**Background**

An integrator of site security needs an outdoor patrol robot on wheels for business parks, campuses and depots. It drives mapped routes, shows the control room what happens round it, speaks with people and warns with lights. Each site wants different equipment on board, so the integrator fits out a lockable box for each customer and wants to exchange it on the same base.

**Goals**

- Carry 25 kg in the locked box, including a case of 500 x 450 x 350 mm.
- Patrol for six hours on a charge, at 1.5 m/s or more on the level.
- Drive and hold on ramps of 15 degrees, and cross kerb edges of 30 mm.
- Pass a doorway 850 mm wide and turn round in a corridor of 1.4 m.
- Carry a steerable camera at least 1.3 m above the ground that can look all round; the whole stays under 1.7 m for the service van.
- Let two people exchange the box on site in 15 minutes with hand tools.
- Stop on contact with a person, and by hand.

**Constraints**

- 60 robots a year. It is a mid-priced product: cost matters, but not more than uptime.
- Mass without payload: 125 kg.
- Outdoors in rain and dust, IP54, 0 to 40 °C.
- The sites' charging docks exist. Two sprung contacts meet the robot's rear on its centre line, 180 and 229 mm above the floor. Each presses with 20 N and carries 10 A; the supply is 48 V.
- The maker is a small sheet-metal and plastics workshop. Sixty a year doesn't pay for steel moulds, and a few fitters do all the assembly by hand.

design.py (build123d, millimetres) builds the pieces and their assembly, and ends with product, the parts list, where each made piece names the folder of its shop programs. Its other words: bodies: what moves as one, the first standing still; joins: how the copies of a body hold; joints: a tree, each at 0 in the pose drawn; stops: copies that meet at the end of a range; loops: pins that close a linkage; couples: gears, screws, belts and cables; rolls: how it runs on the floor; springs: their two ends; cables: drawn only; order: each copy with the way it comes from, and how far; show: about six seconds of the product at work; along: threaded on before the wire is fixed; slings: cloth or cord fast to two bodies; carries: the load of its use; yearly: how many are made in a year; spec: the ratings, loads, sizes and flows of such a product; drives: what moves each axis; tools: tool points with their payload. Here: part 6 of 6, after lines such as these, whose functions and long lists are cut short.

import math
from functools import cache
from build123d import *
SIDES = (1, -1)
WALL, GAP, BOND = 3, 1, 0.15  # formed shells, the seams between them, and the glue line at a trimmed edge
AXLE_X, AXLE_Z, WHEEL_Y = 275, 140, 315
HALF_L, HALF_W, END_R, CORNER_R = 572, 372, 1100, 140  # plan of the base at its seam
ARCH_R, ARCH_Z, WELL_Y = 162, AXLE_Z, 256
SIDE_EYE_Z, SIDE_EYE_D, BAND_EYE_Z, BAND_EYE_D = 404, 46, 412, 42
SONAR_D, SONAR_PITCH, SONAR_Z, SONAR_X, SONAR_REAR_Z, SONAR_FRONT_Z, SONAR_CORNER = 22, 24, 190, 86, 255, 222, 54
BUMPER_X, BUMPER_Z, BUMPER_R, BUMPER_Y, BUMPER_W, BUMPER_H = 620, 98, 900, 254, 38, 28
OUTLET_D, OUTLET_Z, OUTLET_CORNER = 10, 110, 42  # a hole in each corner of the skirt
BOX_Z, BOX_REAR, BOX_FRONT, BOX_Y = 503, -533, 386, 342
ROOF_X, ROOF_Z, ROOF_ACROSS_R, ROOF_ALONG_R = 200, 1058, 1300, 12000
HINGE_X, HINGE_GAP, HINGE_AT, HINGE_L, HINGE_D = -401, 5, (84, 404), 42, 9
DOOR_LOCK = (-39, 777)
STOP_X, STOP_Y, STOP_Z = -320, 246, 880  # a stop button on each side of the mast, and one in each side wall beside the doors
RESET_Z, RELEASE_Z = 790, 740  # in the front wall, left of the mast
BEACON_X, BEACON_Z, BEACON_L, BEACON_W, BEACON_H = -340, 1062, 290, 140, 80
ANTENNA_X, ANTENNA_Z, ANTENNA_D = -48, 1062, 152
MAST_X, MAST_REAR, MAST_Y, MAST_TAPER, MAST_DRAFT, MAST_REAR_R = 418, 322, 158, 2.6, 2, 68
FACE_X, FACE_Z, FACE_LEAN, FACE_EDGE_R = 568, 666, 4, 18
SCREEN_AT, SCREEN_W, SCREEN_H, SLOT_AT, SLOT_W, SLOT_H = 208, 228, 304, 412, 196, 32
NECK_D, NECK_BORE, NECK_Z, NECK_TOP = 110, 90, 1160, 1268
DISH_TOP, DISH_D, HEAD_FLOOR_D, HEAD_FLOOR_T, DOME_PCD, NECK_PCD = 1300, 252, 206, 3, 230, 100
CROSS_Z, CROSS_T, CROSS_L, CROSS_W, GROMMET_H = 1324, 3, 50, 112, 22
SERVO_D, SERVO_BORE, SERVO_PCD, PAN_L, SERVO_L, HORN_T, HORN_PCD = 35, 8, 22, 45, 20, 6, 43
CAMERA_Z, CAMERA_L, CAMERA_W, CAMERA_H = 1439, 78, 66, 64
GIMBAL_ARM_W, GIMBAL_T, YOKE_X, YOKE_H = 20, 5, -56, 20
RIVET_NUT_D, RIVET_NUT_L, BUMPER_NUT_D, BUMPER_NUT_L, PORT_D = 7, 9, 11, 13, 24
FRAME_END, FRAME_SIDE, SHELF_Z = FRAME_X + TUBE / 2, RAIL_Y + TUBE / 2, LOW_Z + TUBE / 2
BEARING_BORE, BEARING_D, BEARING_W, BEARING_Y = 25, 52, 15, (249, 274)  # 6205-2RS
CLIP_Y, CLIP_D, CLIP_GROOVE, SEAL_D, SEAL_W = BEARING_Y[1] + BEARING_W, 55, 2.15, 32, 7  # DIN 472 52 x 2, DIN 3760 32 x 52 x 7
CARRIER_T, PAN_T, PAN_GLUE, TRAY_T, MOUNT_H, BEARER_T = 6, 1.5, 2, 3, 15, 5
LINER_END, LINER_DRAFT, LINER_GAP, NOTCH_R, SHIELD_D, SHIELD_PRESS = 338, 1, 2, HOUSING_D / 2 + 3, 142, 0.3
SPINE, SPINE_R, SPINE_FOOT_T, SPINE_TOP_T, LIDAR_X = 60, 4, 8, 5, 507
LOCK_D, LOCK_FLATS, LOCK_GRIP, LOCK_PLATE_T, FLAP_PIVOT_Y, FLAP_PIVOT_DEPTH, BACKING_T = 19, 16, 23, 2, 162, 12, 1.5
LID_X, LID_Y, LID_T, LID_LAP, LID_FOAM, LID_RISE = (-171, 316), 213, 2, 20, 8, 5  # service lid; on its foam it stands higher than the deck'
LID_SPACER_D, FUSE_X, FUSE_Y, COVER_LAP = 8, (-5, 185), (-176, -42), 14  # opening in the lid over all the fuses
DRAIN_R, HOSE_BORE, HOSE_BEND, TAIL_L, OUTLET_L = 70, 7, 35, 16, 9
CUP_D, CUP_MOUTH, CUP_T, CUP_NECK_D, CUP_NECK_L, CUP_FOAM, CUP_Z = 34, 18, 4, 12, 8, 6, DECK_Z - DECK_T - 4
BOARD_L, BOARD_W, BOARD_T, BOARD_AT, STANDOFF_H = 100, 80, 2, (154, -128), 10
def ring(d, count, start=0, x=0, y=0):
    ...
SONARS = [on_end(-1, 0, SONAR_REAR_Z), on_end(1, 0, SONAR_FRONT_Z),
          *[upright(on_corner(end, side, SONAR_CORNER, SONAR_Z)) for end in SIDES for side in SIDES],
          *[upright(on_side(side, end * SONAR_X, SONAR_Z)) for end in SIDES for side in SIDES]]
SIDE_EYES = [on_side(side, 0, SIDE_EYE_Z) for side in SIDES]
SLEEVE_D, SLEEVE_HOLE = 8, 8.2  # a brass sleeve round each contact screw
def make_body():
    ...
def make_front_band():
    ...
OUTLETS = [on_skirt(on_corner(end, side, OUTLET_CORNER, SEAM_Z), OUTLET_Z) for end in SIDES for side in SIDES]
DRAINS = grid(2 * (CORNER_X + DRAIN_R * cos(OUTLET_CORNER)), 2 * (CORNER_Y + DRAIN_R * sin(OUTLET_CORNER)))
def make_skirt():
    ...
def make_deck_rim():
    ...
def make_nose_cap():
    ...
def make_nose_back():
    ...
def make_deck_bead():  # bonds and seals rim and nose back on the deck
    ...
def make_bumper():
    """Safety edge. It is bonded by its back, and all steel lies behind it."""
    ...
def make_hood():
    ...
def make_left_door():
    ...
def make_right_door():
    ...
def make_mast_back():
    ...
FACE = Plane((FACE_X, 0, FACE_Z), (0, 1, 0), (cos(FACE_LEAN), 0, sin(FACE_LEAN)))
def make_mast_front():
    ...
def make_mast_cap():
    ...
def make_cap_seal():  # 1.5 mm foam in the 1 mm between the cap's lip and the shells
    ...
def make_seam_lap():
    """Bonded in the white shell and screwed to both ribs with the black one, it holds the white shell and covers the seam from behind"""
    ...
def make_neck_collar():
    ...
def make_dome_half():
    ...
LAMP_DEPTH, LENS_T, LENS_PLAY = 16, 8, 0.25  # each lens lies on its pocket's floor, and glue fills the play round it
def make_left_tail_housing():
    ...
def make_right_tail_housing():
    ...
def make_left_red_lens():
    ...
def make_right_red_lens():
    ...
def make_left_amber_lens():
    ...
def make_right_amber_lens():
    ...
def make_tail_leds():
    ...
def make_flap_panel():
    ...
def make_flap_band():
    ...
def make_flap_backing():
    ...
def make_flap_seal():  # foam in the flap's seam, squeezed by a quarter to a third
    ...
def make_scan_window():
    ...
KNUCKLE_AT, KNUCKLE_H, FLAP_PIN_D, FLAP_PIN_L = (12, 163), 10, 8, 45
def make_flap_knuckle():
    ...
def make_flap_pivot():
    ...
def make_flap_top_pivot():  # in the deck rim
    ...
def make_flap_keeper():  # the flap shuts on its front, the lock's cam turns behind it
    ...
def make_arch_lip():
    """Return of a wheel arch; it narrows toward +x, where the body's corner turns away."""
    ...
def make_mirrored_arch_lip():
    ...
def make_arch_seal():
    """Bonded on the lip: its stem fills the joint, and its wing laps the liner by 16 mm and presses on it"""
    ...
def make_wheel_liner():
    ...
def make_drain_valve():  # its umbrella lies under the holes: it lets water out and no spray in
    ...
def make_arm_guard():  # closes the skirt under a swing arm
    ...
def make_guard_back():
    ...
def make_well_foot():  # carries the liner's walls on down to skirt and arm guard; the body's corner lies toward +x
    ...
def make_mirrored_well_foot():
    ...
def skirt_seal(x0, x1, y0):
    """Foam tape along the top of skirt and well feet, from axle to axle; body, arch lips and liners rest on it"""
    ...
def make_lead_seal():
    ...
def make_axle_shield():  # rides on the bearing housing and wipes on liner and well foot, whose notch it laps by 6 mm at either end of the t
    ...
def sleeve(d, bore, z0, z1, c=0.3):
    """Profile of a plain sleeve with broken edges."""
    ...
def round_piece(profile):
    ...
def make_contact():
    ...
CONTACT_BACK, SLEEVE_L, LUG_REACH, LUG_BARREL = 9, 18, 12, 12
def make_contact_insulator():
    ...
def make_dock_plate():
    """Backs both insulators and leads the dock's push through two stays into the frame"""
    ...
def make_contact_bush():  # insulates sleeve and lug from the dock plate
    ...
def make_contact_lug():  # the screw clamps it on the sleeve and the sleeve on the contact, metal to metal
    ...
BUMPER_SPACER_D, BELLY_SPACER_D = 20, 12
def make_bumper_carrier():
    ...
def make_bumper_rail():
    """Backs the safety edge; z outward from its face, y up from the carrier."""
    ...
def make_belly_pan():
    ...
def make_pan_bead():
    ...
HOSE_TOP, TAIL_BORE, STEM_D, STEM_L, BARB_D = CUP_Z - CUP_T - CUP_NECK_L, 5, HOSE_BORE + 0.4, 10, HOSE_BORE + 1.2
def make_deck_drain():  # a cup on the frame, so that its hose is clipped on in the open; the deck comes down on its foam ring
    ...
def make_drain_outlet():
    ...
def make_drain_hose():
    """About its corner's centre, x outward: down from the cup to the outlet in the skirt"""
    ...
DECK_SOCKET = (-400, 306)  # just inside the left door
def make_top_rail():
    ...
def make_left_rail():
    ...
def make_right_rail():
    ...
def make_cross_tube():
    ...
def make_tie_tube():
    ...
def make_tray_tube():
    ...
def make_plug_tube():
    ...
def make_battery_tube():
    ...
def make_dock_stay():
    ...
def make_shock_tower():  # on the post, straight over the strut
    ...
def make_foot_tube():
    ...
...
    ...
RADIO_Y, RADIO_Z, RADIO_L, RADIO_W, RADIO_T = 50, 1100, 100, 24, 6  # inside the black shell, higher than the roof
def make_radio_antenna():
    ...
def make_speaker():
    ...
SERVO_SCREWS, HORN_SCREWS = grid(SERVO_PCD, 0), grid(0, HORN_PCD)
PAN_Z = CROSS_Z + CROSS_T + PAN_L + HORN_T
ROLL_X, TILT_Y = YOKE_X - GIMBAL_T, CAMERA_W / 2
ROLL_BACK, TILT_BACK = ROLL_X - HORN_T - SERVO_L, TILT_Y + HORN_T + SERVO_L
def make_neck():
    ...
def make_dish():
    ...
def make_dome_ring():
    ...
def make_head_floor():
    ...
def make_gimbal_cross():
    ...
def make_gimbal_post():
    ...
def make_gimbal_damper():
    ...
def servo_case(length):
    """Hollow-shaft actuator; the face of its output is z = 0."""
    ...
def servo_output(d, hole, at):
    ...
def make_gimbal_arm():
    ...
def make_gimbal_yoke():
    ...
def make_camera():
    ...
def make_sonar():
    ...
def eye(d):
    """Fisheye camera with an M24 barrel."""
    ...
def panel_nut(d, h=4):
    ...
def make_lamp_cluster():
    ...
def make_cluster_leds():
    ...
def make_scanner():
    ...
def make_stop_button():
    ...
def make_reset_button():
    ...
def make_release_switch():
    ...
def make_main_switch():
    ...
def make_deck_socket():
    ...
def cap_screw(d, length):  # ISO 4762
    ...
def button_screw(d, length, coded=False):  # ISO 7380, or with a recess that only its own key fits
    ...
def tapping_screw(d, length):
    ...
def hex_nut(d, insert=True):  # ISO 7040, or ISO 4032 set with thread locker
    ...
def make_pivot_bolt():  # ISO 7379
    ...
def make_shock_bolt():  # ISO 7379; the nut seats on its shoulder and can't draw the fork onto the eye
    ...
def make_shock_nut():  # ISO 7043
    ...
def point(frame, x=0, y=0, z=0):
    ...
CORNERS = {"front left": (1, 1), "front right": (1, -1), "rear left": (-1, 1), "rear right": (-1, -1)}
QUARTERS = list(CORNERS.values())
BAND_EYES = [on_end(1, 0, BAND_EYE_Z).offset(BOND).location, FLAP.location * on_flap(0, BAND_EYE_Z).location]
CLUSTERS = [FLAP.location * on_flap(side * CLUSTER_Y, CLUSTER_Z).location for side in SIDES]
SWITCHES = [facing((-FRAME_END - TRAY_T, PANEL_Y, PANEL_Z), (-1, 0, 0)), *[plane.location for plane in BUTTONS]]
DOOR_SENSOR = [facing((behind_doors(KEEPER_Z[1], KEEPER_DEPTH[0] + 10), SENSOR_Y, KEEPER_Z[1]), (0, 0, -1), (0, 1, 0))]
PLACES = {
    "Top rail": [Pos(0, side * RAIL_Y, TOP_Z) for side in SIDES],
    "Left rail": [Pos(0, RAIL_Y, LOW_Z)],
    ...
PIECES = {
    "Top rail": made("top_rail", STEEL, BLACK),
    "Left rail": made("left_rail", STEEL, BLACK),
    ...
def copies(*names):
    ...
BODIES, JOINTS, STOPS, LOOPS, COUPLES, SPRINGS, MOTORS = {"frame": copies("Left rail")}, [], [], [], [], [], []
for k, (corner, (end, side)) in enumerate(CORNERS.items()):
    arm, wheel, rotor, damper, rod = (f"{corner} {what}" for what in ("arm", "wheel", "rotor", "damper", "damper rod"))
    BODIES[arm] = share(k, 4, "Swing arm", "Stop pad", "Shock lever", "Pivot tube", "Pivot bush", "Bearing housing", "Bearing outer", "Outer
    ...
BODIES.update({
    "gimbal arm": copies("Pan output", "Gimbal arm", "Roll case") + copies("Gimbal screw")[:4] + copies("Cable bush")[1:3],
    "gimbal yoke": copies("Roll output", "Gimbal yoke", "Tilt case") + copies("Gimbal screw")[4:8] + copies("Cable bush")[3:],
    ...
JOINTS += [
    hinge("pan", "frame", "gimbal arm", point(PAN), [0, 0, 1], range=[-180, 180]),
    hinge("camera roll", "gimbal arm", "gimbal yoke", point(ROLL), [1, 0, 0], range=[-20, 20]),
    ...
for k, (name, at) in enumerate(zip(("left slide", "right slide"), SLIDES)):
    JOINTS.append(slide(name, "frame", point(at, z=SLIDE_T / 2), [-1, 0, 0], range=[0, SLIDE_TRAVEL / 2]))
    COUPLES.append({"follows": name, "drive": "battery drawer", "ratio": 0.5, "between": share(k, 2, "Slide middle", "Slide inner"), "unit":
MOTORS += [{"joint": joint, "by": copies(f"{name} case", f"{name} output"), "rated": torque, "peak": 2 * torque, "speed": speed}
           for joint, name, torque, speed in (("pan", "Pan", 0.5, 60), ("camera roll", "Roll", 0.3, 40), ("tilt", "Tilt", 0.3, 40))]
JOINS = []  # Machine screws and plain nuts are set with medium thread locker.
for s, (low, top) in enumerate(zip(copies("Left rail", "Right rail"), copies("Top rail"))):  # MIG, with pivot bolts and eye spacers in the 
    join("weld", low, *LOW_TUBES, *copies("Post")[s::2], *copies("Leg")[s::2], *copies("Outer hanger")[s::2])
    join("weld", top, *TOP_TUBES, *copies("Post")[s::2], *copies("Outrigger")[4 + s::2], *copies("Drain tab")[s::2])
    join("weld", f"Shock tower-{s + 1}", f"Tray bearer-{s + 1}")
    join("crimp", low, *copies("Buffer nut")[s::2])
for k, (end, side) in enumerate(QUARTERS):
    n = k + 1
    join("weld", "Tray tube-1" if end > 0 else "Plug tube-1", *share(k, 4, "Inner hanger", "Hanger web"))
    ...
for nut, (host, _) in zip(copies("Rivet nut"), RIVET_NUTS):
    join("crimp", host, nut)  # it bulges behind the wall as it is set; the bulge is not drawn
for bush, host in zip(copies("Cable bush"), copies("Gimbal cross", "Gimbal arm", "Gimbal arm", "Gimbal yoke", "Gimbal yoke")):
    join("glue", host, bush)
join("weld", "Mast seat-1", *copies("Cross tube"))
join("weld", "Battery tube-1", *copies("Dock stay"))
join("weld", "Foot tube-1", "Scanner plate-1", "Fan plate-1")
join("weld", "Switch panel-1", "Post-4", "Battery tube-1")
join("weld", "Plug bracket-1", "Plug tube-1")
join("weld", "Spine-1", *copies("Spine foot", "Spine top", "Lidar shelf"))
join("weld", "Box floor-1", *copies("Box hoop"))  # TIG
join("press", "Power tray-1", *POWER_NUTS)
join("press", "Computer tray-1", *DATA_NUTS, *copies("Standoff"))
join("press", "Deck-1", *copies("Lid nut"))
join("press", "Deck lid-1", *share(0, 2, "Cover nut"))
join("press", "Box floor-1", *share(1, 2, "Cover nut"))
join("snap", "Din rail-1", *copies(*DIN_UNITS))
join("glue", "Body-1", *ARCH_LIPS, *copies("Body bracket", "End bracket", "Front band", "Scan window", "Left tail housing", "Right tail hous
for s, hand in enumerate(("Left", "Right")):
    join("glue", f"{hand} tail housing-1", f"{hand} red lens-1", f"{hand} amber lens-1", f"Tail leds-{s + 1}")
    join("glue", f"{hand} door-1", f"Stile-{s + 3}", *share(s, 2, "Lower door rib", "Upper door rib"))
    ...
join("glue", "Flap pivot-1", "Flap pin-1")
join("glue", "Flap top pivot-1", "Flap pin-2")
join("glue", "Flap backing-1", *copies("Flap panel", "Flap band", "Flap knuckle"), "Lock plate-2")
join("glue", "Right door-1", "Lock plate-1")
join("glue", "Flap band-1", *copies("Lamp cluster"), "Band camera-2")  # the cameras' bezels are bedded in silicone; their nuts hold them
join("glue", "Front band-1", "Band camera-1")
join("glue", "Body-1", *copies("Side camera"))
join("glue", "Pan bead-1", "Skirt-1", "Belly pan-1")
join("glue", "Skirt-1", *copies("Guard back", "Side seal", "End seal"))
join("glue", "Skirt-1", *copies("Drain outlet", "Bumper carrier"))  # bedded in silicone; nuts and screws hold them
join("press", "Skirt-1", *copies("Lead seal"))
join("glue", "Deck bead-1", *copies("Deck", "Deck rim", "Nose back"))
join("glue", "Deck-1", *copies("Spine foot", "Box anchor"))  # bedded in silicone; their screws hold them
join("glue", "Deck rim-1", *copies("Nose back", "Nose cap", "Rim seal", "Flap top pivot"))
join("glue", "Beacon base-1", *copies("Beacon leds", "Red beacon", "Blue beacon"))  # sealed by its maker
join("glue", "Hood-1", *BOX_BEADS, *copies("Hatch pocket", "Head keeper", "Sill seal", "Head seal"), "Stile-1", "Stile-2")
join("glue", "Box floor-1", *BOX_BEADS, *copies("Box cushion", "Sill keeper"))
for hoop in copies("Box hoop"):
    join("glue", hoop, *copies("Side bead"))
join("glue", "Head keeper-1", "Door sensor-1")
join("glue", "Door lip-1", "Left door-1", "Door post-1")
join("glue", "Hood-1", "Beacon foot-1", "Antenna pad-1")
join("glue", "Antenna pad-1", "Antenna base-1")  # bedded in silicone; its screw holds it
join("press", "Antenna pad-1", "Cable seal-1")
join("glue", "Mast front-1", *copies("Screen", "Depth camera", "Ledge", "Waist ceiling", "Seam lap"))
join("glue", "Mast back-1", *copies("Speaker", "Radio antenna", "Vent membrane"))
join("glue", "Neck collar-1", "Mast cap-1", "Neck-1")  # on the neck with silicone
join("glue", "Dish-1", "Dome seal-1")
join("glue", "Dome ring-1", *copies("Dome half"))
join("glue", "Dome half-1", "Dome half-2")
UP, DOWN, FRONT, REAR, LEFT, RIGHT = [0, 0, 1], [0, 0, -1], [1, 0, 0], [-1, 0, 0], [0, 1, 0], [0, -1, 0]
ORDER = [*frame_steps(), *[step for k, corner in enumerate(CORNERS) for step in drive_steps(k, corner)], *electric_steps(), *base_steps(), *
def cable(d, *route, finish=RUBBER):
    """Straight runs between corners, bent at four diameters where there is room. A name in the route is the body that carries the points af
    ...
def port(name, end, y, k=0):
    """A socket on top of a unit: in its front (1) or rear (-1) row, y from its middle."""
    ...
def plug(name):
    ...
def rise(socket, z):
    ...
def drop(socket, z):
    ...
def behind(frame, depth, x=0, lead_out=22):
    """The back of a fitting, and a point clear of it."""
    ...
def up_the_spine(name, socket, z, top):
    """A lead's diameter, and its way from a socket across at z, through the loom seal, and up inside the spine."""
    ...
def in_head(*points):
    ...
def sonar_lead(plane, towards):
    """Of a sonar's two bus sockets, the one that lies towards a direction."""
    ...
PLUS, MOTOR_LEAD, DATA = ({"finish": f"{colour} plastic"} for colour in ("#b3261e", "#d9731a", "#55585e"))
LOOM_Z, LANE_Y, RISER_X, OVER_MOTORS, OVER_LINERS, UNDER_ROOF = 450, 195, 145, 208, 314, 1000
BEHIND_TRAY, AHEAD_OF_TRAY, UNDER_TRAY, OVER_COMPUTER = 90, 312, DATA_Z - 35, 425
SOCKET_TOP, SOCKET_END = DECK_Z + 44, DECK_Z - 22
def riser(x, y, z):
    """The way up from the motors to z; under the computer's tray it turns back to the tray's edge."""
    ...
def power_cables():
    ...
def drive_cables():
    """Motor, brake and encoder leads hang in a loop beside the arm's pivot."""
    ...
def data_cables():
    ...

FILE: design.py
def sensor_cables():
    cables = [cable(3, behind(plane.location, 26)[0], (0, side * LANE_Y, SIDE_EYE_Z), *drop(port("Computer", -1, 67 * side), OVER_COMPUTER), **DATA) for plane, side in zip(SIDE_EYES, SIDES)]
    cables += [cable(3, *behind(BAND_EYES[0], 26), *drop(port("Computer", 1, 52), BAND_EYE_Z), **DATA),
               *[cable(d, (SCANNER_X - 25, y, AXLE_Z), (435, y, AXLE_Z), *[(AHEAD_OF_TRAY, socket[1], h) for h in (OVER_MOTORS, 390)], *drop(socket, 390), **colour)
                 for d, y, socket, colour in ((5, 12, port("Network switch", 1, 25), DATA), (4, -12, plug("scanner"), {}))],
               cable(4, (SCANNER_X - 25, 0, AXLE_Z), (435, 0, AXLE_Z), (380, 0, OVER_MOTORS - 8), (RISER_X + 30, 20, OVER_MOTORS - 8), *riser(RISER_X + 30, 20, 400),
                     *drop(port("Safety relay", 1, 16), 400)),
               cable(4, *rise(plug("sonars"), 372), (505, -100, 372), (505, 0, OVER_LINERS), (505, 0, SONAR_FRONT_Z), behind(SONARS[1].location, 20)[0])]
    for k, (end, side) in enumerate(QUARTERS):
        at_end, corner, flank = sonar_lead(SONARS[end > 0], (0, side, 0)), SONARS[2 + k], SONARS[6 + k]
        a, b = sonar_lead(corner, UP), sonar_lead(flank, UP)
        cables.append(cable(4, a[0], *rise(a[1], OVER_LINERS), *drop(b[1], OVER_LINERS), b[0]))
        if (end, side) != (1, -1):  # the bus ends at the front right corner
            cables.append(cable(4, *at_end, *[(*at_end[1][:2], SONAR_FRONT_Z)] * (end < 0), (end * 500, side * WELL_Y, SONAR_FRONT_Z), *sonar_lead(corner, DOWN)[::-1]))
        if end > 0:
            cables.append(cable(4, *sonar_lead(flank, DOWN), *sonar_lead(SONARS[8 + k], DOWN)[::-1]))
    return cables


def lamp_cables():
    cables = [cable(4, *rise(plug(f"{hand} lamp"), LOOM_Z), (60, side * LANE_Y, LOOM_Z), (-400, side * LANE_Y, LOOM_Z),
                    *[point(at, CORNER_R - LAMP_DEPTH - depth, 0, BAND_EYE_Z) for depth in (50, 10)]) for hand, side, at in zip(("left", "right"), SIDES, PLACES["Tail leds"])]
    for d, socket, y, z, fitting in ((4, plug("clusters"), 165, 442, behind(CLUSTERS[0], 22, -20, 18)), (3, port("Computer", -1, 56), 155, 436, behind(BAND_EYES[1], 26, 0, 14))):
        cables.append(cable(d, *rise(socket, z), (60, y, z), (-420, y, z), (-420, y, 325), (-495, y - 20, 325), "service flap", (-520, y - 25, 375), *fitting[::-1]))
    return [*cables, cable(4, "service flap", *behind(CLUSTERS[0], 22, 20, 28), *behind(CLUSTERS[1], 22, -20, 28)[::-1])]


def box_cables():
    def pole(k, z):
        return *ring(9, 5, 0, *DECK_SOCKET)[k], z

    def up_the_wall(k, y):
        return *rise(pole(k, SOCKET_TOP), 600), (HINGE_X + 40 + 5 * k, 298, UNDER_ROOF - 60), (HINGE_X + 40 + 5 * k, y, UNDER_ROOF)
    reset, release, left, right, rear, last = ([behind(at, 40, x, 34) for x in (5, -5)] for at in SWITCHES[1:])
    sensor = [point(DOOR_SENSOR[0], 0, y, 6) for y in (10, 70)]
    feeds = ((5, plug("box")), (3, port("Satellite receiver", -1, 15)), (5, port("Safety relay", 0.6, 5)), (4, port("Backup supply", -1, 6)), (4, port("Brake module", -1, 0)))
    cables = [cable(d, *rise(socket, 414 + 5 * k), (40, 160, 414 + 5 * k), (-60, 280, 414 + 5 * k), *drop(pole(k, SOCKET_END), 414 + 5 * k)) for k, (d, socket) in enumerate(feeds)]
    return [*cables, cable(5, *up_the_wall(0, 240), *drop((*ROOF_HOLES[0], BEACON_Z), UNDER_ROOF)),
            cable(3, *up_the_wall(1, 232), *drop((*ROOF_HOLES[1], ANTENNA_Z + TNC_END), UNDER_ROOF)),
            cable(4, *rise(pole(2, SOCKET_TOP), 760), *rear[0][::-1]),
            cable(4, *rear[1], (STOP_X, 226, UNDER_ROOF), (290, 226, UNDER_ROOF), *left[0][::-1]), cable(4, *left[1], *right[0][::-1]),
            cable(4, *right[1], (290, -226, UNDER_ROOF), (STOP_X, -226, UNDER_ROOF), *last[0][::-1]),
            cable(5, *up_the_wall(3, 246), (250, 246, UNDER_ROOF), (250, 290, RESET_Z), *reset[0][::-1]), cable(4, *reset[1], *release[1][::-1]),
            cable(3, *up_the_wall(4, 220), *sensor[::-1])]


def mast_cables():
    (y, z), (low, high), face = LIDAR_LEAD, SPINE_PORTS, FACE.location
    camera = point(face, 0, SLOT_AT, -WALL - 28)
    cables = [*[cable(*up_the_spine(name, socket, 420, z + up), (MAST_X - 4, y, z + up), (LIDAR_X - 45, y, z + up), (LIDAR_X - 15, 48, z + up), **DATA)
                for name, socket, up in (("lidar", port("Network switch", 1, 10), 3), ("lidar supply", plug("lidar"), -2))],
              cable(*up_the_spine("depth camera", port("Computer", 1, 0), OVER_COMPUTER, high), (475, 0, high), (475, 0, camera[2]), camera, **DATA)]
    cables += [cable(*up_the_spine(name, socket, OVER_COMPUTER, low), point(face, LOOM[name][2], low - FACE_Z + 3, -SCREEN_DEPTH))
               for name, socket in (("video", port("Computer", 1, 30)), ("screen", plug("screen")))]
    for side, hand, speaker, radio in zip(SIDES, ("left", "right"), PLACES["Speaker"], PLACES["Radio antenna"]):  # ahead of the spine they pass the upper rib
        (back, clear), feed = behind(speaker, 32), behind(radio, -RADIO_T, 15, -25)
        cables += [cable(*up_the_spine(f"{hand} speaker", port("Computer", 1, 14 * side), OVER_COMPUTER, high), (470, 6 * side, high), (470, 45 * side, clear[2]), clear, back),
                   cable(*up_the_spine(f"{hand} radio", port("Router", 1, 20 * side), 400, high - 30), (MAST_X + 8, 2.6 * side, high - 5), (478, 2.6 * side, high - 5),
                         (478, RADIO_Y * side, feed[1][2]), *feed[::-1])]
    over, gap, out = PAN_Z + 11, YOKE_X + 7, TILT_BACK + 19
    return [*cables,
            cable(*up_the_spine("camera", port("Computer", 1, -30), OVER_COMPUTER, NECK_Z), *in_head((0, -1.5, DISH_TOP)),  # the camera's line runs through all three hollow shafts
                  "gimbal arm", *in_head((0, -1.5, over), (-30, -16, over + 2), (ROLL_BACK - 19, -22, CAMERA_Z - 23), (ROLL_BACK - 19, 0, CAMERA_Z + 1.5)),
                  "gimbal yoke", *in_head((gap, 0, CAMERA_Z + 1.5), (gap, 40, CAMERA_Z + 15), (-25, out, CAMERA_Z + 15), (0, out, CAMERA_Z)),
                  "camera", *in_head((0, TILT_Y, CAMERA_Z))),
            cable(*up_the_spine("gimbal", plug("gimbal"), 410, NECK_Z), *in_head((0, 2, DISH_TOP), (0, 2, CROSS_Z + 6), (0, 5.5, CROSS_Z + 16))),
            cable(2.5, *in_head((0, 5.5, CROSS_Z + 22), (0, 1.5, CROSS_Z + 32)), "gimbal arm", *in_head((0, 1.5, over), (-32, 1.5, over), (ROLL_BACK + 13, 0, CAMERA_Z - SERVO_D / 2))),
            cable(2.5, "gimbal arm", *in_head((ROLL_BACK + 1, 0, CAMERA_Z - 5.5), (ROLL_BACK + 8, 0, CAMERA_Z - 1.5)),
                  "gimbal yoke", *in_head((gap, 0, CAMERA_Z - 1.5), (gap, TILT_BACK - 12, CAMERA_Z - 1.5), (-SERVO_D / 2, TILT_BACK - 12, CAMERA_Z - 1.5)))]


CABLES = [*power_cables(), *drive_cables(), *data_cables(), *sensor_cables(), *lamp_cables(), *box_cables(), *mast_cables()]


def placed(piece, name):
    return [place * piece for place in PLACES[name]]


if __name__ == "__main__":
    assembly = Compound(children=[
        *placed(make_top_rail(), "Top rail"),  # Top rail
        *placed(make_left_rail(), "Left rail"),  # Left rail
        *placed(make_right_rail(), "Right rail"),  # Right rail
        *placed(make_cross_tube(), "Cross tube"),  # Cross tube
        *placed(make_tie_tube(), "Tie tube"),  # Tie tube
        *placed(make_tray_tube(), "Tray tube"),  # Tray tube
        *placed(make_plug_tube(), "Plug tube"),  # Plug tube
        *placed(make_battery_tube(), "Battery tube"),  # Battery tube
        *placed(make_dock_stay(), "Dock stay"),  # Dock stay
        *placed(make_foot_tube(), "Foot tube"),  # Foot tube
        *placed(make_bumper_stub(), "Bumper stub"),  # Bumper stub
        *placed(make_post(), "Post"),  # Post
        *placed(make_leg(), "Leg"),  # Leg
        *placed(make_outrigger(), "Outrigger"),  # Outrigger
        *placed(make_outer_hanger(), "Outer hanger"),  # Outer hanger
        *placed(make_inner_hanger(), "Inner hanger"),  # Inner hanger
        *placed(make_hanger_web(), "Hanger web"),  # Hanger web
        *placed(make_shock_tower(), "Shock tower"),  # Shock tower
        *placed(make_shock_lug(), "Shock lug"),  # Shock lug
        *placed(make_tray_bearer(), "Tray bearer"),  # Tray bearer
        *placed(make_drain_tab(), "Drain tab"),  # Drain tab
        *placed(make_mast_seat(), "Mast seat"),  # Mast seat
        *placed(make_scanner_plate(), "Scanner plate"),  # Scanner plate
        *placed(make_switch_panel(), "Switch panel"),  # Switch panel
        *placed(make_plug_bracket(), "Plug bracket"),  # Plug bracket
        *placed(washer(RIVET_NUT_D, 5, -RIVET_NUT_L), "Rivet nut"),  # Rivet nut
        *placed(washer(BUMPER_NUT_D, 8, -BUMPER_NUT_L), "Bumper nut"),  # Bumper nut
        *placed(washer(BUMPER_NUT_D, 8, -BUMPER_NUT_L), "Buffer nut"),  # Buffer nut
        *placed(make_bump_stop(), "Bump stop"),  # Bump stop
        *placed(make_swing_arm(), "Swing arm"),  # Swing arm
        *placed(make_stop_pad(), "Stop pad"),  # Stop pad
        *placed(make_shock_lever(), "Shock lever"),  # Shock lever
        *placed(make_pivot_tube(), "Pivot tube"),  # Pivot tube
        *placed(make_pivot_bush(), "Pivot bush"),  # Pivot bush
        *placed(make_pivot_bolt(), "Pivot bolt"),  # Pivot bolt
        *placed(hex_nut(12, False), "Pivot nut"),  # Pivot nut
        *placed(make_bearing_housing(), "Bearing housing"),  # Bearing housing
        *placed(make_axle_shield(), "Axle shield"),  # Axle shield
        *placed(make_axle(), "Axle"),  # Axle
        *placed(round_piece(sleeve(BEARING_D, 33.7, 0, BEARING_W)), "Bearing outer"),  # Bearing outer
        *placed(washer(33.6, BEARING_BORE, BEARING_W), "Bearing inner"),  # Bearing inner
        *placed(make_inner_spacer(), "Inner spacer"),  # Inner spacer
        *placed(make_outer_spacer(), "Outer spacer"),  # Outer spacer
        *placed(make_circlip(), "Circlip"),  # Circlip
        *placed(round_piece(sleeve(BEARING_D, SEAL_D, 0, SEAL_W)), "Lip seal"),  # Lip seal
        *placed(make_locknut(), "Locknut"),  # Locknut
        *placed(make_gearbox(), "Gearbox"),  # Gearbox
        *placed(make_gearbox_output(), "Gearbox output"),  # Gearbox output
        *placed(make_gearbox_input(), "Gearbox input"),  # Gearbox input
        *placed(cap_screw(4, 12), "Clamp screw"),  # Clamp screw
        *placed(make_motor_stator(), "Motor stator"),  # Motor stator
        *placed(make_motor_rotor(), "Motor rotor"),  # Motor rotor
        *placed(make_motor_brake(), "Motor brake"),  # Motor brake
        *placed(make_motor_encoder(), "Motor encoder"),  # Motor encoder
        *placed(cap_screw(8, 18), "Housing bolt"),  # Housing bolt
        *placed(cap_screw(5, 20), "Gearbox screw"),  # Gearbox screw
        *placed(cap_screw(5, 16), "Motor screw"),  # Motor screw
        *placed(make_rim_half(), "Rim half"),  # Rim half
        *placed(make_tyre(), "Tyre"),  # Tyre
        *placed(make_hub_cap(), "Hub cap"),  # Hub cap
        *placed(cap_screw(6, 20), "Wheel bolt"),  # Wheel bolt
        *placed(make_damper(), "Damper"),  # Damper
        *placed(make_damper_rod(), "Damper rod"),  # Damper rod
        *placed(make_spring(), "Spring"),  # Spring
        *placed(make_spring_retainer(), "Spring retainer"),  # Spring retainer
        *placed(make_shock_bolt(), "Shock bolt"),  # Shock bolt
        *placed(make_shock_nut(), "Shock nut"),  # Shock nut
        *placed(make_battery_guide(), "Battery guide"),  # Battery guide
        *placed(button_screw(5, 10), "Guide screw"),  # Guide screw
        *placed(slide_member(2), "Slide outer"),  # Slide outer
        *placed(slide_member(1), "Slide middle"),  # Slide middle
        *placed(slide_member(0), "Slide inner"),  # Slide inner
        *placed(button_screw(4, 6), "Slide screw"),  # Slide screw
        *placed(make_battery_drawer(), "Battery drawer"),  # Battery drawer
        *placed(make_battery(), "Battery"),  # Battery
        *placed(button_screw(6, 12), "Battery screw"),  # Battery screw
        *placed(button_screw(4, 6), "Drawer screw"),  # Drawer screw
        *placed(make_battery_plug(), "Battery plug"),  # Battery plug
        *placed(make_plug_pin(), "Plug pin"),  # Plug pin
        *placed(cap_screw(4, 10), "Plug screw"),  # Plug screw
        *placed(make_power_tray(), "Power tray"),  # Power tray
        *placed(make_computer_tray(), "Computer tray"),  # Computer tray
        *placed(make_rubber_mount(), "Rubber mount"),  # Rubber mount
        *placed(button_screw(5, 10), "Tray screw"),  # Tray screw
        *placed(flanged_unit("Motor driver", 9), "Motor driver"),  # Motor driver
        *placed(flanged_unit("Contactor"), "Contactor"),  # Contactor
        *placed(flanged_unit("Inertial unit"), "Inertial unit"),  # Inertial unit
        *placed(flanged_unit("Brake module"), "Brake module"),  # Brake module
        *placed(flanged_unit("Computer", 14), "Computer"),  # Computer
        *placed(flanged_unit("Router"), "Router"),  # Router
        *placed(flanged_unit("Satellite receiver"), "Satellite receiver"),  # Satellite receiver
        *placed(flanged_unit("Network switch"), "Network switch"),  # Network switch
        *placed(clinch_nut(), "Clinch nut"),  # Clinch nut
        *placed(cap_screw(4, 10), "Unit screw"),  # Unit screw
        *placed(make_fan(), "Fan"),  # Fan
        *placed(make_fan_plate(), "Fan plate"),  # Fan plate
        *placed(cap_screw(4, 30), "Fan screw"),  # Fan screw
        *placed(make_din_rail(), "Din rail"),  # Din rail
        *placed(cap_screw(4, 8), "Din screw"),  # Din screw
        *placed(din_unit("Main fuse"), "Main fuse"),  # Main fuse
        *placed(din_unit("Safety relay"), "Safety relay"),  # Safety relay
        *placed(din_unit("Minus block"), "Minus block"),  # Minus block
        *placed(din_unit("Converter"), "Converter"),  # Converter
        *placed(din_unit("Backup supply"), "Backup supply"),  # Backup supply
        *placed(make_lamp_board(), "Lamp board"),  # Lamp board
        *placed(washer(4.2, 3, STANDOFF_H), "Standoff"),  # Standoff
        *placed(cap_screw(3, 8), "Board screw"),  # Board screw
        *placed(make_main_switch(), "Main switch"),  # Main switch
        *placed(make_reset_button(), "Reset button"),  # Reset button
        *placed(make_release_switch(), "Release switch"),  # Release switch
        *placed(make_stop_button(), "Stop button"),  # Stop button
        *placed(panel_nut(22), "Switch nut"),  # Switch nut
        *placed(make_scanner(), "Scanner"),  # Scanner
        *placed(cap_screw(3, 8), "Scanner screw"),  # Scanner screw
        *placed(make_skirt(), "Skirt"),  # Skirt
        *placed(make_belly_pan(), "Belly pan"),  # Belly pan
        *placed(make_pan_bead(), "Pan bead"),  # Pan bead
        *placed(make_drain_valve(), "Drain valve"),  # Drain valve
        *placed(make_arm_guard(), "Arm guard"),  # Arm guard
        *placed(make_guard_back(), "Guard back"),  # Guard back
        *placed(make_well_foot(), "Well foot"),  # Well foot
        *placed(make_mirrored_well_foot(), "Mirrored well foot"),  # Mirrored well foot
        *placed(skirt_seal(NOTCH_R - AXLE_X, AXLE_X - NOTCH_R, 0), "Side seal"),  # Side seal
        *placed(skirt_seal(AXLE_X + NOTCH_R, HALF_L, -HALF_W), "End seal"),  # End seal
        *placed(make_lead_seal(), "Lead seal"),  # Lead seal
        *placed(make_bumper_carrier(), "Bumper carrier"),  # Bumper carrier
        *placed(make_bumper_rail(), "Bumper rail"),  # Bumper rail
        *placed(make_bumper(), "Bumper"),  # Bumper
        *placed(washer(BUMPER_SPACER_D, 8.4, WALL), "Bumper spacer"),  # Bumper spacer
        *placed(button_screw(8, 20), "Bumper screw"),  # Bumper screw
        *placed(washer(BELLY_SPACER_D, 5.3, WALL + PAN_GLUE), "Belly spacer"),  # Belly spacer
        *placed(button_screw(5, 16), "Belly screw"),  # Belly screw
        *placed(make_wheel_liner(), "Wheel liner"),  # Wheel liner
        *placed(washer(12, 5.3, WELL_Y - FRAME_SIDE), "Liner spacer"),  # Liner spacer
        *placed(button_screw(5, 30), "Liner screw"),  # Liner screw
        *placed(make_body(), "Body"),  # Body
        *placed(make_body_bracket(), "Body bracket"),  # Body bracket
        *placed(make_end_bracket(), "End bracket"),  # End bracket
        *placed(button_screw(5, 10), "Body screw"),  # Body screw
        *placed(make_arch_lip(), "Arch lip"),  # Arch lip
        *placed(make_mirrored_arch_lip(), "Mirrored arch lip"),  # Mirrored arch lip
        *placed(make_arch_seal(), "Arch seal"),  # Arch seal
        *placed(make_scan_window(), "Scan window"),  # Scan window
        *placed(make_front_band(), "Front band"),  # Front band
        *placed(make_left_tail_housing(), "Left tail housing"),  # Left tail housing
        *placed(make_left_red_lens(), "Left red lens"),  # Left red lens
        *placed(make_left_amber_lens(), "Left amber lens"),  # Left amber lens
        *placed(make_right_tail_housing(), "Right tail housing"),  # Right tail housing
        *placed(make_right_red_lens(), "Right red lens"),  # Right red lens
        *placed(make_right_amber_lens(), "Right amber lens"),  # Right amber lens
        *placed(make_tail_leds(), "Tail leds"),  # Tail leds
        *placed(make_sonar(), "Sonar"),  # Sonar
        *placed(eye(SIDE_EYE_D), "Side camera"),  # Side camera
        *placed(eye(BAND_EYE_D), "Band camera"),  # Band camera
        *placed(panel_nut(24), "Camera nut"),  # Camera nut
        *placed(make_contact(), "Contact"),  # Contact
        *placed(make_contact_insulator(), "Contact insulator"),  # Contact insulator
        *placed(make_dock_plate(), "Dock plate"),  # Dock plate
        *placed(button_screw(5, 12), "Dock screw"),  # Dock screw
        *placed(make_contact_bush(), "Contact bush"),  # Contact bush
        *placed(washer(SLEEVE_D, 4.3, -SLEEVE_L), "Contact sleeve"),  # Contact sleeve
        *placed(make_contact_lug(), "Contact lug"),  # Contact lug
        *placed(washer(12, 4.3, 1), "Contact washer"),  # Contact washer
        *placed(washer(9, 4.3, 1), "Conical washer"),  # Conical washer
        *placed(cap_screw(4, 25), "Contact screw"),  # Contact screw
        *placed(make_flap_panel(), "Flap panel"),  # Flap panel
        *placed(make_flap_band(), "Flap band"),  # Flap band
        *placed(make_flap_backing(), "Flap backing"),  # Flap backing
        *placed(make_flap_knuckle(), "Flap knuckle"),  # Flap knuckle
        *placed(make_flap_top_pivot(), "Flap top pivot"),  # Flap top pivot
        *placed(make_flap_pivot(), "Flap pivot"),  # Flap pivot
        *placed(make_flap_keeper(), "Flap keeper"),  # Flap keeper
        *placed(make_flap_seal(), "Flap seal"),  # Flap seal
        *placed(round_piece(sleeve(FLAP_PIN_D, 0, 0, FLAP_PIN_L, 0.8)), "Flap pin"),  # Flap pin
        *placed(make_lamp_cluster(), "Lamp cluster"),  # Lamp cluster
        *placed(make_cluster_leds(), "Cluster leds"),  # Cluster leds
        *placed(make_lock_body(), "Door lock"),  # Door lock
        *placed(make_lock_plug(), "Door plug"),  # Door plug
        *placed(make_lock_body(), "Flap lock"),  # Flap lock
        *placed(make_lock_plug(), "Flap plug"),  # Flap plug
        *placed(make_lock_cam(), "Lock cam"),  # Lock cam
        *placed(button_screw(5, 8), "Cam screw"),  # Cam screw
        *placed(make_lock_plate(), "Lock plate"),  # Lock plate
        *placed(panel_nut(LOCK_D - 0.2), "Lock nut"),  # Lock nut
        *placed(make_deck(), "Deck"),  # Deck
        *placed(make_deck_bead(), "Deck bead"),  # Deck bead
        *placed(make_deck_rim(), "Deck rim"),  # Deck rim
        *placed(make_nose_cap(), "Nose cap"),  # Nose cap
        *placed(make_nose_back(), "Nose back"),  # Nose back
        *placed(make_rim_seal(), "Rim seal"),  # Rim seal
        *placed(make_deck_drain(), "Deck drain"),  # Deck drain
        *placed(washer(CUP_D, CUP_MOUTH, CUP_FOAM), "Drain seal"),  # Drain seal
        *placed(make_drain_hose(), "Drain hose"),  # Drain hose

        *placed(washer(OUTLET_D + 1.4, OUTLET_D - 0.2, -6), "Hose clip"),  # Hose clip
        *placed(make_drain_outlet(), "Drain outlet"),  # Drain outlet
        *placed(panel_nut(OUTLET_D), "Outlet nut"),  # Outlet nut
        *placed(clinch_nut(), "Lid nut"),  # Lid nut
        *placed(washer(LID_SPACER_D, 4.3, LID_RISE), "Lid spacer"),  # Lid spacer
        *placed(make_lid_gasket(), "Lid gasket"),  # Lid gasket
        *placed(make_deck_lid(), "Deck lid"),  # Deck lid
        *placed(button_screw(4, 12), "Lid screw"),  # Lid screw
        *placed(clinch_nut(), "Cover nut"),  # Cover nut
        *placed(make_cover_gasket(), "Cover gasket"),  # Cover gasket
        *placed(make_fuse_cover(), "Fuse cover"),  # Fuse cover
        *placed(button_screw(4, 8), "Cover screw"),  # Cover screw
        *placed(button_screw(5, 10), "Deck screw"),  # Deck screw
        *placed(make_deck_socket(), "Deck socket"),  # Deck socket
        *placed(panel_nut(20), "Socket nut"),  # Socket nut
        *placed(make_box_anchor(), "Box anchor"),  # Box anchor
        *placed(button_screw(5, 16), "Anchor screw"),  # Anchor screw
        *placed(make_box_cushion(), "Box cushion"),  # Box cushion
        *placed(make_box_floor(), "Box floor"),  # Box floor
        *placed(make_floor_cover(), "Floor cover"),  # Floor cover
        *placed(button_screw(4, 8), "Floor screw"),  # Floor screw
        *placed(make_box_hoop(), "Box hoop"),  # Box hoop
        *placed(make_side_bead(), "Side bead"),  # Side bead
        *placed(make_front_bead(), "Front bead"),  # Front bead
        *placed(make_rear_bead(), "Rear bead"),  # Rear bead
        *placed(make_hood(), "Hood"),  # Hood
        *placed(make_left_door(), "Left door"),  # Left door
        *placed(make_right_door(), "Right door"),  # Right door
        *placed(make_stile(), "Stile"),  # Stile
        *placed(make_hinge_fixed(), "Hinge fixed"),  # Hinge fixed
        *placed(make_hinge_moving(), "Hinge moving"),  # Hinge moving
        *placed(tapping_screw(2.9, 9.5), "Hinge screw"),  # Hinge screw
        *placed(make_lower_door_rib(), "Lower door rib"),  # Lower door rib
        *placed(make_upper_door_rib(), "Upper door rib"),  # Upper door rib
        *placed(make_strap_anchor(), "Strap anchor"),  # Strap anchor
        *placed(make_check_strap(), "Check strap"),  # Check strap
        *placed(tapping_screw(4.2, 9.5), "Strap screw"),  # Strap screw
        *placed(tapping_screw(4.2, 13), "Strap foot screw"),  # Strap foot screw
        *placed(door_seal(BOX_Z, DOOR_LOCK[1]), "Sill seal"),  # Sill seal
        *placed(door_seal(DOOR_LOCK[1], ROOF_Z), "Head seal"),  # Head seal
        *placed(hinge_seal(HINGE_SEAL_L), "Hinge seal"),  # Hinge seal
        *placed(hinge_seal(HINGE_SEAL_END), "Hinge end seal"),  # Hinge end seal
        *placed(make_door_post(), "Door post"),  # Door post
        *placed(make_door_lip(), "Door lip"),  # Door lip
        *placed(make_bolt_case(), "Bolt case"),  # Bolt case
        *placed(make_shoot_bolt(), "Shoot bolt"),  # Shoot bolt
        *placed(button_screw(4, 10), "Case screw"),  # Case screw
        *placed(make_sill_keeper(), "Sill keeper"),  # Sill keeper
        *placed(make_head_keeper(), "Head keeper"),  # Head keeper
        *placed(plate(-25, 25, 10, 12, 2), "Door sensor"),  # Door sensor
        *placed(make_hatch_pocket(), "Hatch pocket"),  # Hatch pocket
        *placed(make_hatch(), "Hatch"),  # Hatch
        *placed(round_piece(sleeve(3, 0, 0, 2 * HATCH_HALF)), "Hatch pin"),  # Hatch pin
        *placed(disc(MAGNET_D, MAGNET_T), "Hatch magnet"),  # Hatch magnet
        *placed(washer(9, 3, -2), "Friction washer"),  # Friction washer
        *placed(washer(18, 6.4, 1.6), "Box washer"),  # Box washer
        *placed(button_screw(6, 14, True), "Box screw"),  # Box screw
        *placed(make_beacon_foot(), "Beacon foot"),  # Beacon foot
        *placed(make_beacon_gasket(), "Beacon gasket"),  # Beacon gasket
        *placed(make_beacon_base(), "Beacon base"),  # Beacon base
        *placed(plate(-36, 36, 14, 8, 4), "Beacon leds"),  # Beacon leds
        *placed(make_beacon_lens(), "Red beacon"),  # Red beacon
        *placed(make_beacon_lens(), "Blue beacon"),  # Blue beacon
        *placed(hex_nut(6), "Beacon nut"),  # Beacon nut
        *placed(make_antenna_pad(), "Antenna pad"),  # Antenna pad
        *placed(washer(AERIAL_HOLE + 1, 9.6, -6), "Cable seal"),  # Cable seal
        *placed(make_antenna_screw(), "Antenna screw"),  # Antenna screw
        *placed(make_antenna_base(), "Antenna base"),  # Antenna base
        *placed(make_antenna_dome(), "Antenna dome"),  # Antenna dome
        *placed(make_antenna_plug(), "Antenna plug"),  # Antenna plug
        *placed(make_spine(), "Spine"),  # Spine
        *placed(make_spine_foot(), "Spine foot"),  # Spine foot
        *placed(make_spine_top(), "Spine top"),  # Spine top
        *placed(make_lidar_shelf(), "Lidar shelf"),  # Lidar shelf
        *placed(make_grommet(), "Grommet"),  # Grommet
        *placed(make_loom_seal(), "Loom seal"),  # Loom seal
        *placed(washer(16, 8.7, 1), "Mast washer"),  # Mast washer
        *placed(cap_screw(8, 20), "Mast bolt"),  # Mast bolt
        *placed(make_lidar(), "Lidar"),  # Lidar
        *placed(cap_screw(4, 8), "Lidar screw"),  # Lidar screw
        *placed(make_lower_rib(), "Lower rib"),  # Lower rib
        *placed(make_upper_rib(), "Upper rib"),  # Upper rib
        *placed(button_screw(5, 20), "Rib screw"),  # Rib screw
        *placed(make_mast_back(), "Mast back"),  # Mast back
        *placed(make_mast_front(), "Mast front"),  # Mast front
        *placed(make_seam_lap(), "Seam lap"),  # Seam lap
        *placed(make_mast_cap(), "Mast cap"),  # Mast cap
        *placed(make_cap_seal(), "Cap seal"),  # Cap seal
        *placed(make_neck_collar(), "Neck collar"),  # Neck collar
        *placed(tapping_screw(3.5, 13), "Shell screw"),  # Shell screw
        *placed(make_waist_ceiling(), "Waist ceiling"),  # Waist ceiling
        *placed(make_ledge(), "Ledge"),  # Ledge
        *placed(make_screen_bracket(), "Screen bracket"),  # Screen bracket
        *placed(make_screen(), "Screen"),  # Screen
        *placed(cap_screw(4, 8), "Screen screw"),  # Screen screw
        *placed(button_screw(5, 8), "Bracket screw"),  # Bracket screw
        *placed(make_depth_camera(), "Depth camera"),  # Depth camera
        *placed(make_speaker(), "Speaker"),  # Speaker
        *placed(make_radio_antenna(), "Radio antenna"),  # Radio antenna
        *placed(plate(-31, 31, 31, -0.3, 4), "Vent membrane"),  # Vent membrane
        *placed(make_neck(), "Neck"),  # Neck
        *placed(cap_screw(5, 16), "Neck screw"),  # Neck screw
        *placed(make_dish(), "Dish"),  # Dish
        *placed(make_head_floor(), "Head floor"),  # Head floor
        *placed(make_dome_ring(), "Dome ring"),  # Dome ring
        *placed(button_screw(5, 45), "Dish screw"),  # Dish screw
        *placed(make_dome_half(), "Dome half"),  # Dome half
        *placed(washer(DISH_D - 1.6, DISH_D - 6.6, 1.5), "Dome seal"),  # Dome seal
        *placed(cap_screw(3, 8), "Dome screw"),  # Dome screw
        *placed(make_gimbal_post(), "Gimbal post"),  # Gimbal post
        *placed(make_gimbal_damper(), "Gimbal damper"),  # Gimbal damper
        *placed(button_screw(3, 30), "Damper screw"),  # Damper screw
        *placed(make_gimbal_cross(), "Gimbal cross"),  # Gimbal cross
        *placed(make_gimbal_arm(), "Gimbal arm"),  # Gimbal arm
        *placed(make_gimbal_yoke(), "Gimbal yoke"),  # Gimbal yoke
        *placed(servo_case(PAN_L), "Pan case"),  # Pan case
        *placed(servo_output(SERVO_D, 3, SERVO_SCREWS), "Pan output"),  # Pan output
        *placed(servo_case(SERVO_L), "Roll case"),  # Roll case
        *placed(servo_output(SERVO_D, 3, SERVO_SCREWS), "Roll output"),  # Roll output
        *placed(servo_case(SERVO_L), "Tilt case"),  # Tilt case
        *placed(servo_output(HORN_PCD + 8, 3.4, HORN_SCREWS), "Tilt output"),  # Tilt output
        *placed(washer(SERVO_BORE + 0.9, SERVO_BORE - 1, GIMBAL_T), "Cable bush"),  # Cable bush
        *placed(make_camera(), "Camera"),  # Camera
        *placed(button_screw(3, 8), "Cross screw"),  # Cross screw
        *placed(button_screw(3, 10), "Gimbal screw"),  # Gimbal screw
    ])

product = {
    "name": "Wheeled security patrol robot",
    "yearly": 60,
    "pieces": PIECES,
    "bodies": BODIES,
    "joins": JOINS,
    "joints": JOINTS,
    "stops": STOPS,
    "loops": LOOPS,
    "couples": COUPLES,
    "springs": SPRINGS,
    "slings": [["Check strap-1", "frame", "left door"], ["Check strap-2", "frame", "right door"]],
    "drives": MOTORS,
    "tools": [{"on": "Box floor-1", "at": [-90, 0, FLOOR_Z], "payload_kg": 25}],
    "carries": [{"on": ["Box floor-1"], "newtons": 250}],
    "rolls": {"along": [1, 0, 0], "wheels": [[f"{corner} wheel", tyre] for corner, tyre in zip(CORNERS, copies("Tyre"))]},
    # 48 V drive rail: battery (30 Ah, 60 A) > drawer plug > 50 A fuse > isolator > contactor > two drivers; 38 A rated, limited to 55 A; 10 and 6 mm2 (power_cables).
    # 48 V return: each driver (6 mm2, 19 A rated, 38 A peak), the converter and the frame have a lead of their own to the 125 A minus block, and that one of 10 mm2 to the drawer plug.
    # 48 V charge rail: dock contacts > 16 A fuse > the drawer plug's charge poles, which the BMS closes only on the dock; 10 A, 4 mm2 (power_cables).
    # 12 V rail: 10 A fuse > converter (20 A) > backup supply for the brakes (2 A), and lamp board (14 A with all on). The board's five fuses feed the computer
    # with its cameras, receiver and speakers (6.2 A on 10), mast (2.4 on 4), network with both lasers and fan (2 on 3), lamps (2.7 on 4), sonars and relay (0.6 on 2).
    # Each wheel's motor (9.5 A, 19 A peak) and encoder: one channel of the driver on its side; its brake: the brake module (drive_cables).
    # Four stop buttons, both safety edges and the scanner's near field: safety relay. Its own contacts cut the brakes' current, both drivers' torque and the contactor.
    # After a stop button the reset button starts it again; after an edge the computer may, and then only backs off (power_cables, data_cables, box_cables).
    # In reverse, and within 1 m of what lasers or sonars see, it creeps at 0.2 m/s: it then stops in 13 mm, within the edges' 18 mm of overtravel.
    # The release switch opens the stop loop and feeds the brakes from the backup supply, so that a dead robot can be pushed (box_cables).
    # The fan (board, data_cables) stirs the closed base: about 120 W leave by the bare belly pan, the deck and the walls, 11 K over the outside air.
    # Drivers, inertial unit and BMS: the computer's CAN; router: hub; satellite receiver: USB (data_cables). Roof antenna: receiver (box_cables). Both radio antennas: router (mast_cables).
    # Four fisheye cameras: computer; scanner: hub, and 12 V from the board; ten sonars: the board's RS-485 (sensor_cables, lamp_cables).
    # Tail lamps, clusters and light bar: the board's six transistors; door sensor: its input (lamp_cables, box_cables).
    # Pan, roll and tilt servos (1.2 A): the board's RS-485; lidar: hub, and 12 V from the board; head camera, depth camera, screen, speakers: computer (mast_cables).
    "cables": CABLES,
    "order": ORDER,  # cables are laid and plugged as the units that they join go in
    "show": [{"move": {"roll": 700, "pan": 60}, "seconds": 1.5},
             {"light": True, "seconds": 0.4},
             {"move": {"pan": -140, "tilt": 35, "camera roll": 12}, "seconds": 1.4},
             {"move": {"door lock": 90, "tilt": -20, "camera roll": -12}, "seconds": 0.5},
             {"move": {"right door": 100, "camera roll": 0}, "seconds": 0.7},
             {"move": {"lower bolt": BOLT_THROW, "upper bolt": BOLT_THROW}, "seconds": 0.2},
             {"move": {"left door": 100}, "seconds": 0.6},
             {"move": {"left door": 0}, "seconds": 0.5},
             {"move": {"lower bolt": 0, "upper bolt": 0}, "seconds": 0.2},
             {"move": {"right door": 0}, "seconds": 0.5},
             {"move": {"roll": 0, "pan": 0, "tilt": 0, "door lock": 0}, "seconds": 1.3}],
    # IP54: rubber closes each wheel well at lip and axle, foam the seams of skirt, rim and flap; what still gets in leaves by the valves in belly pan and arm guards.
    "spec": {"grams": 125000, "size": [2 * BUMPER_X, 2 * HALF_W, 1500], "volts": 48, "ip": 54, "run_hours": 6,
             "flows": [{"of": "water", "bar": 0.04, "in": [*DRAINS[0], HOSE_TOP], "out": point(OUTLETS[0].location, 0, 0, -OUTLET_L), "bore": 4}]},  # rain down one of four like drains
}
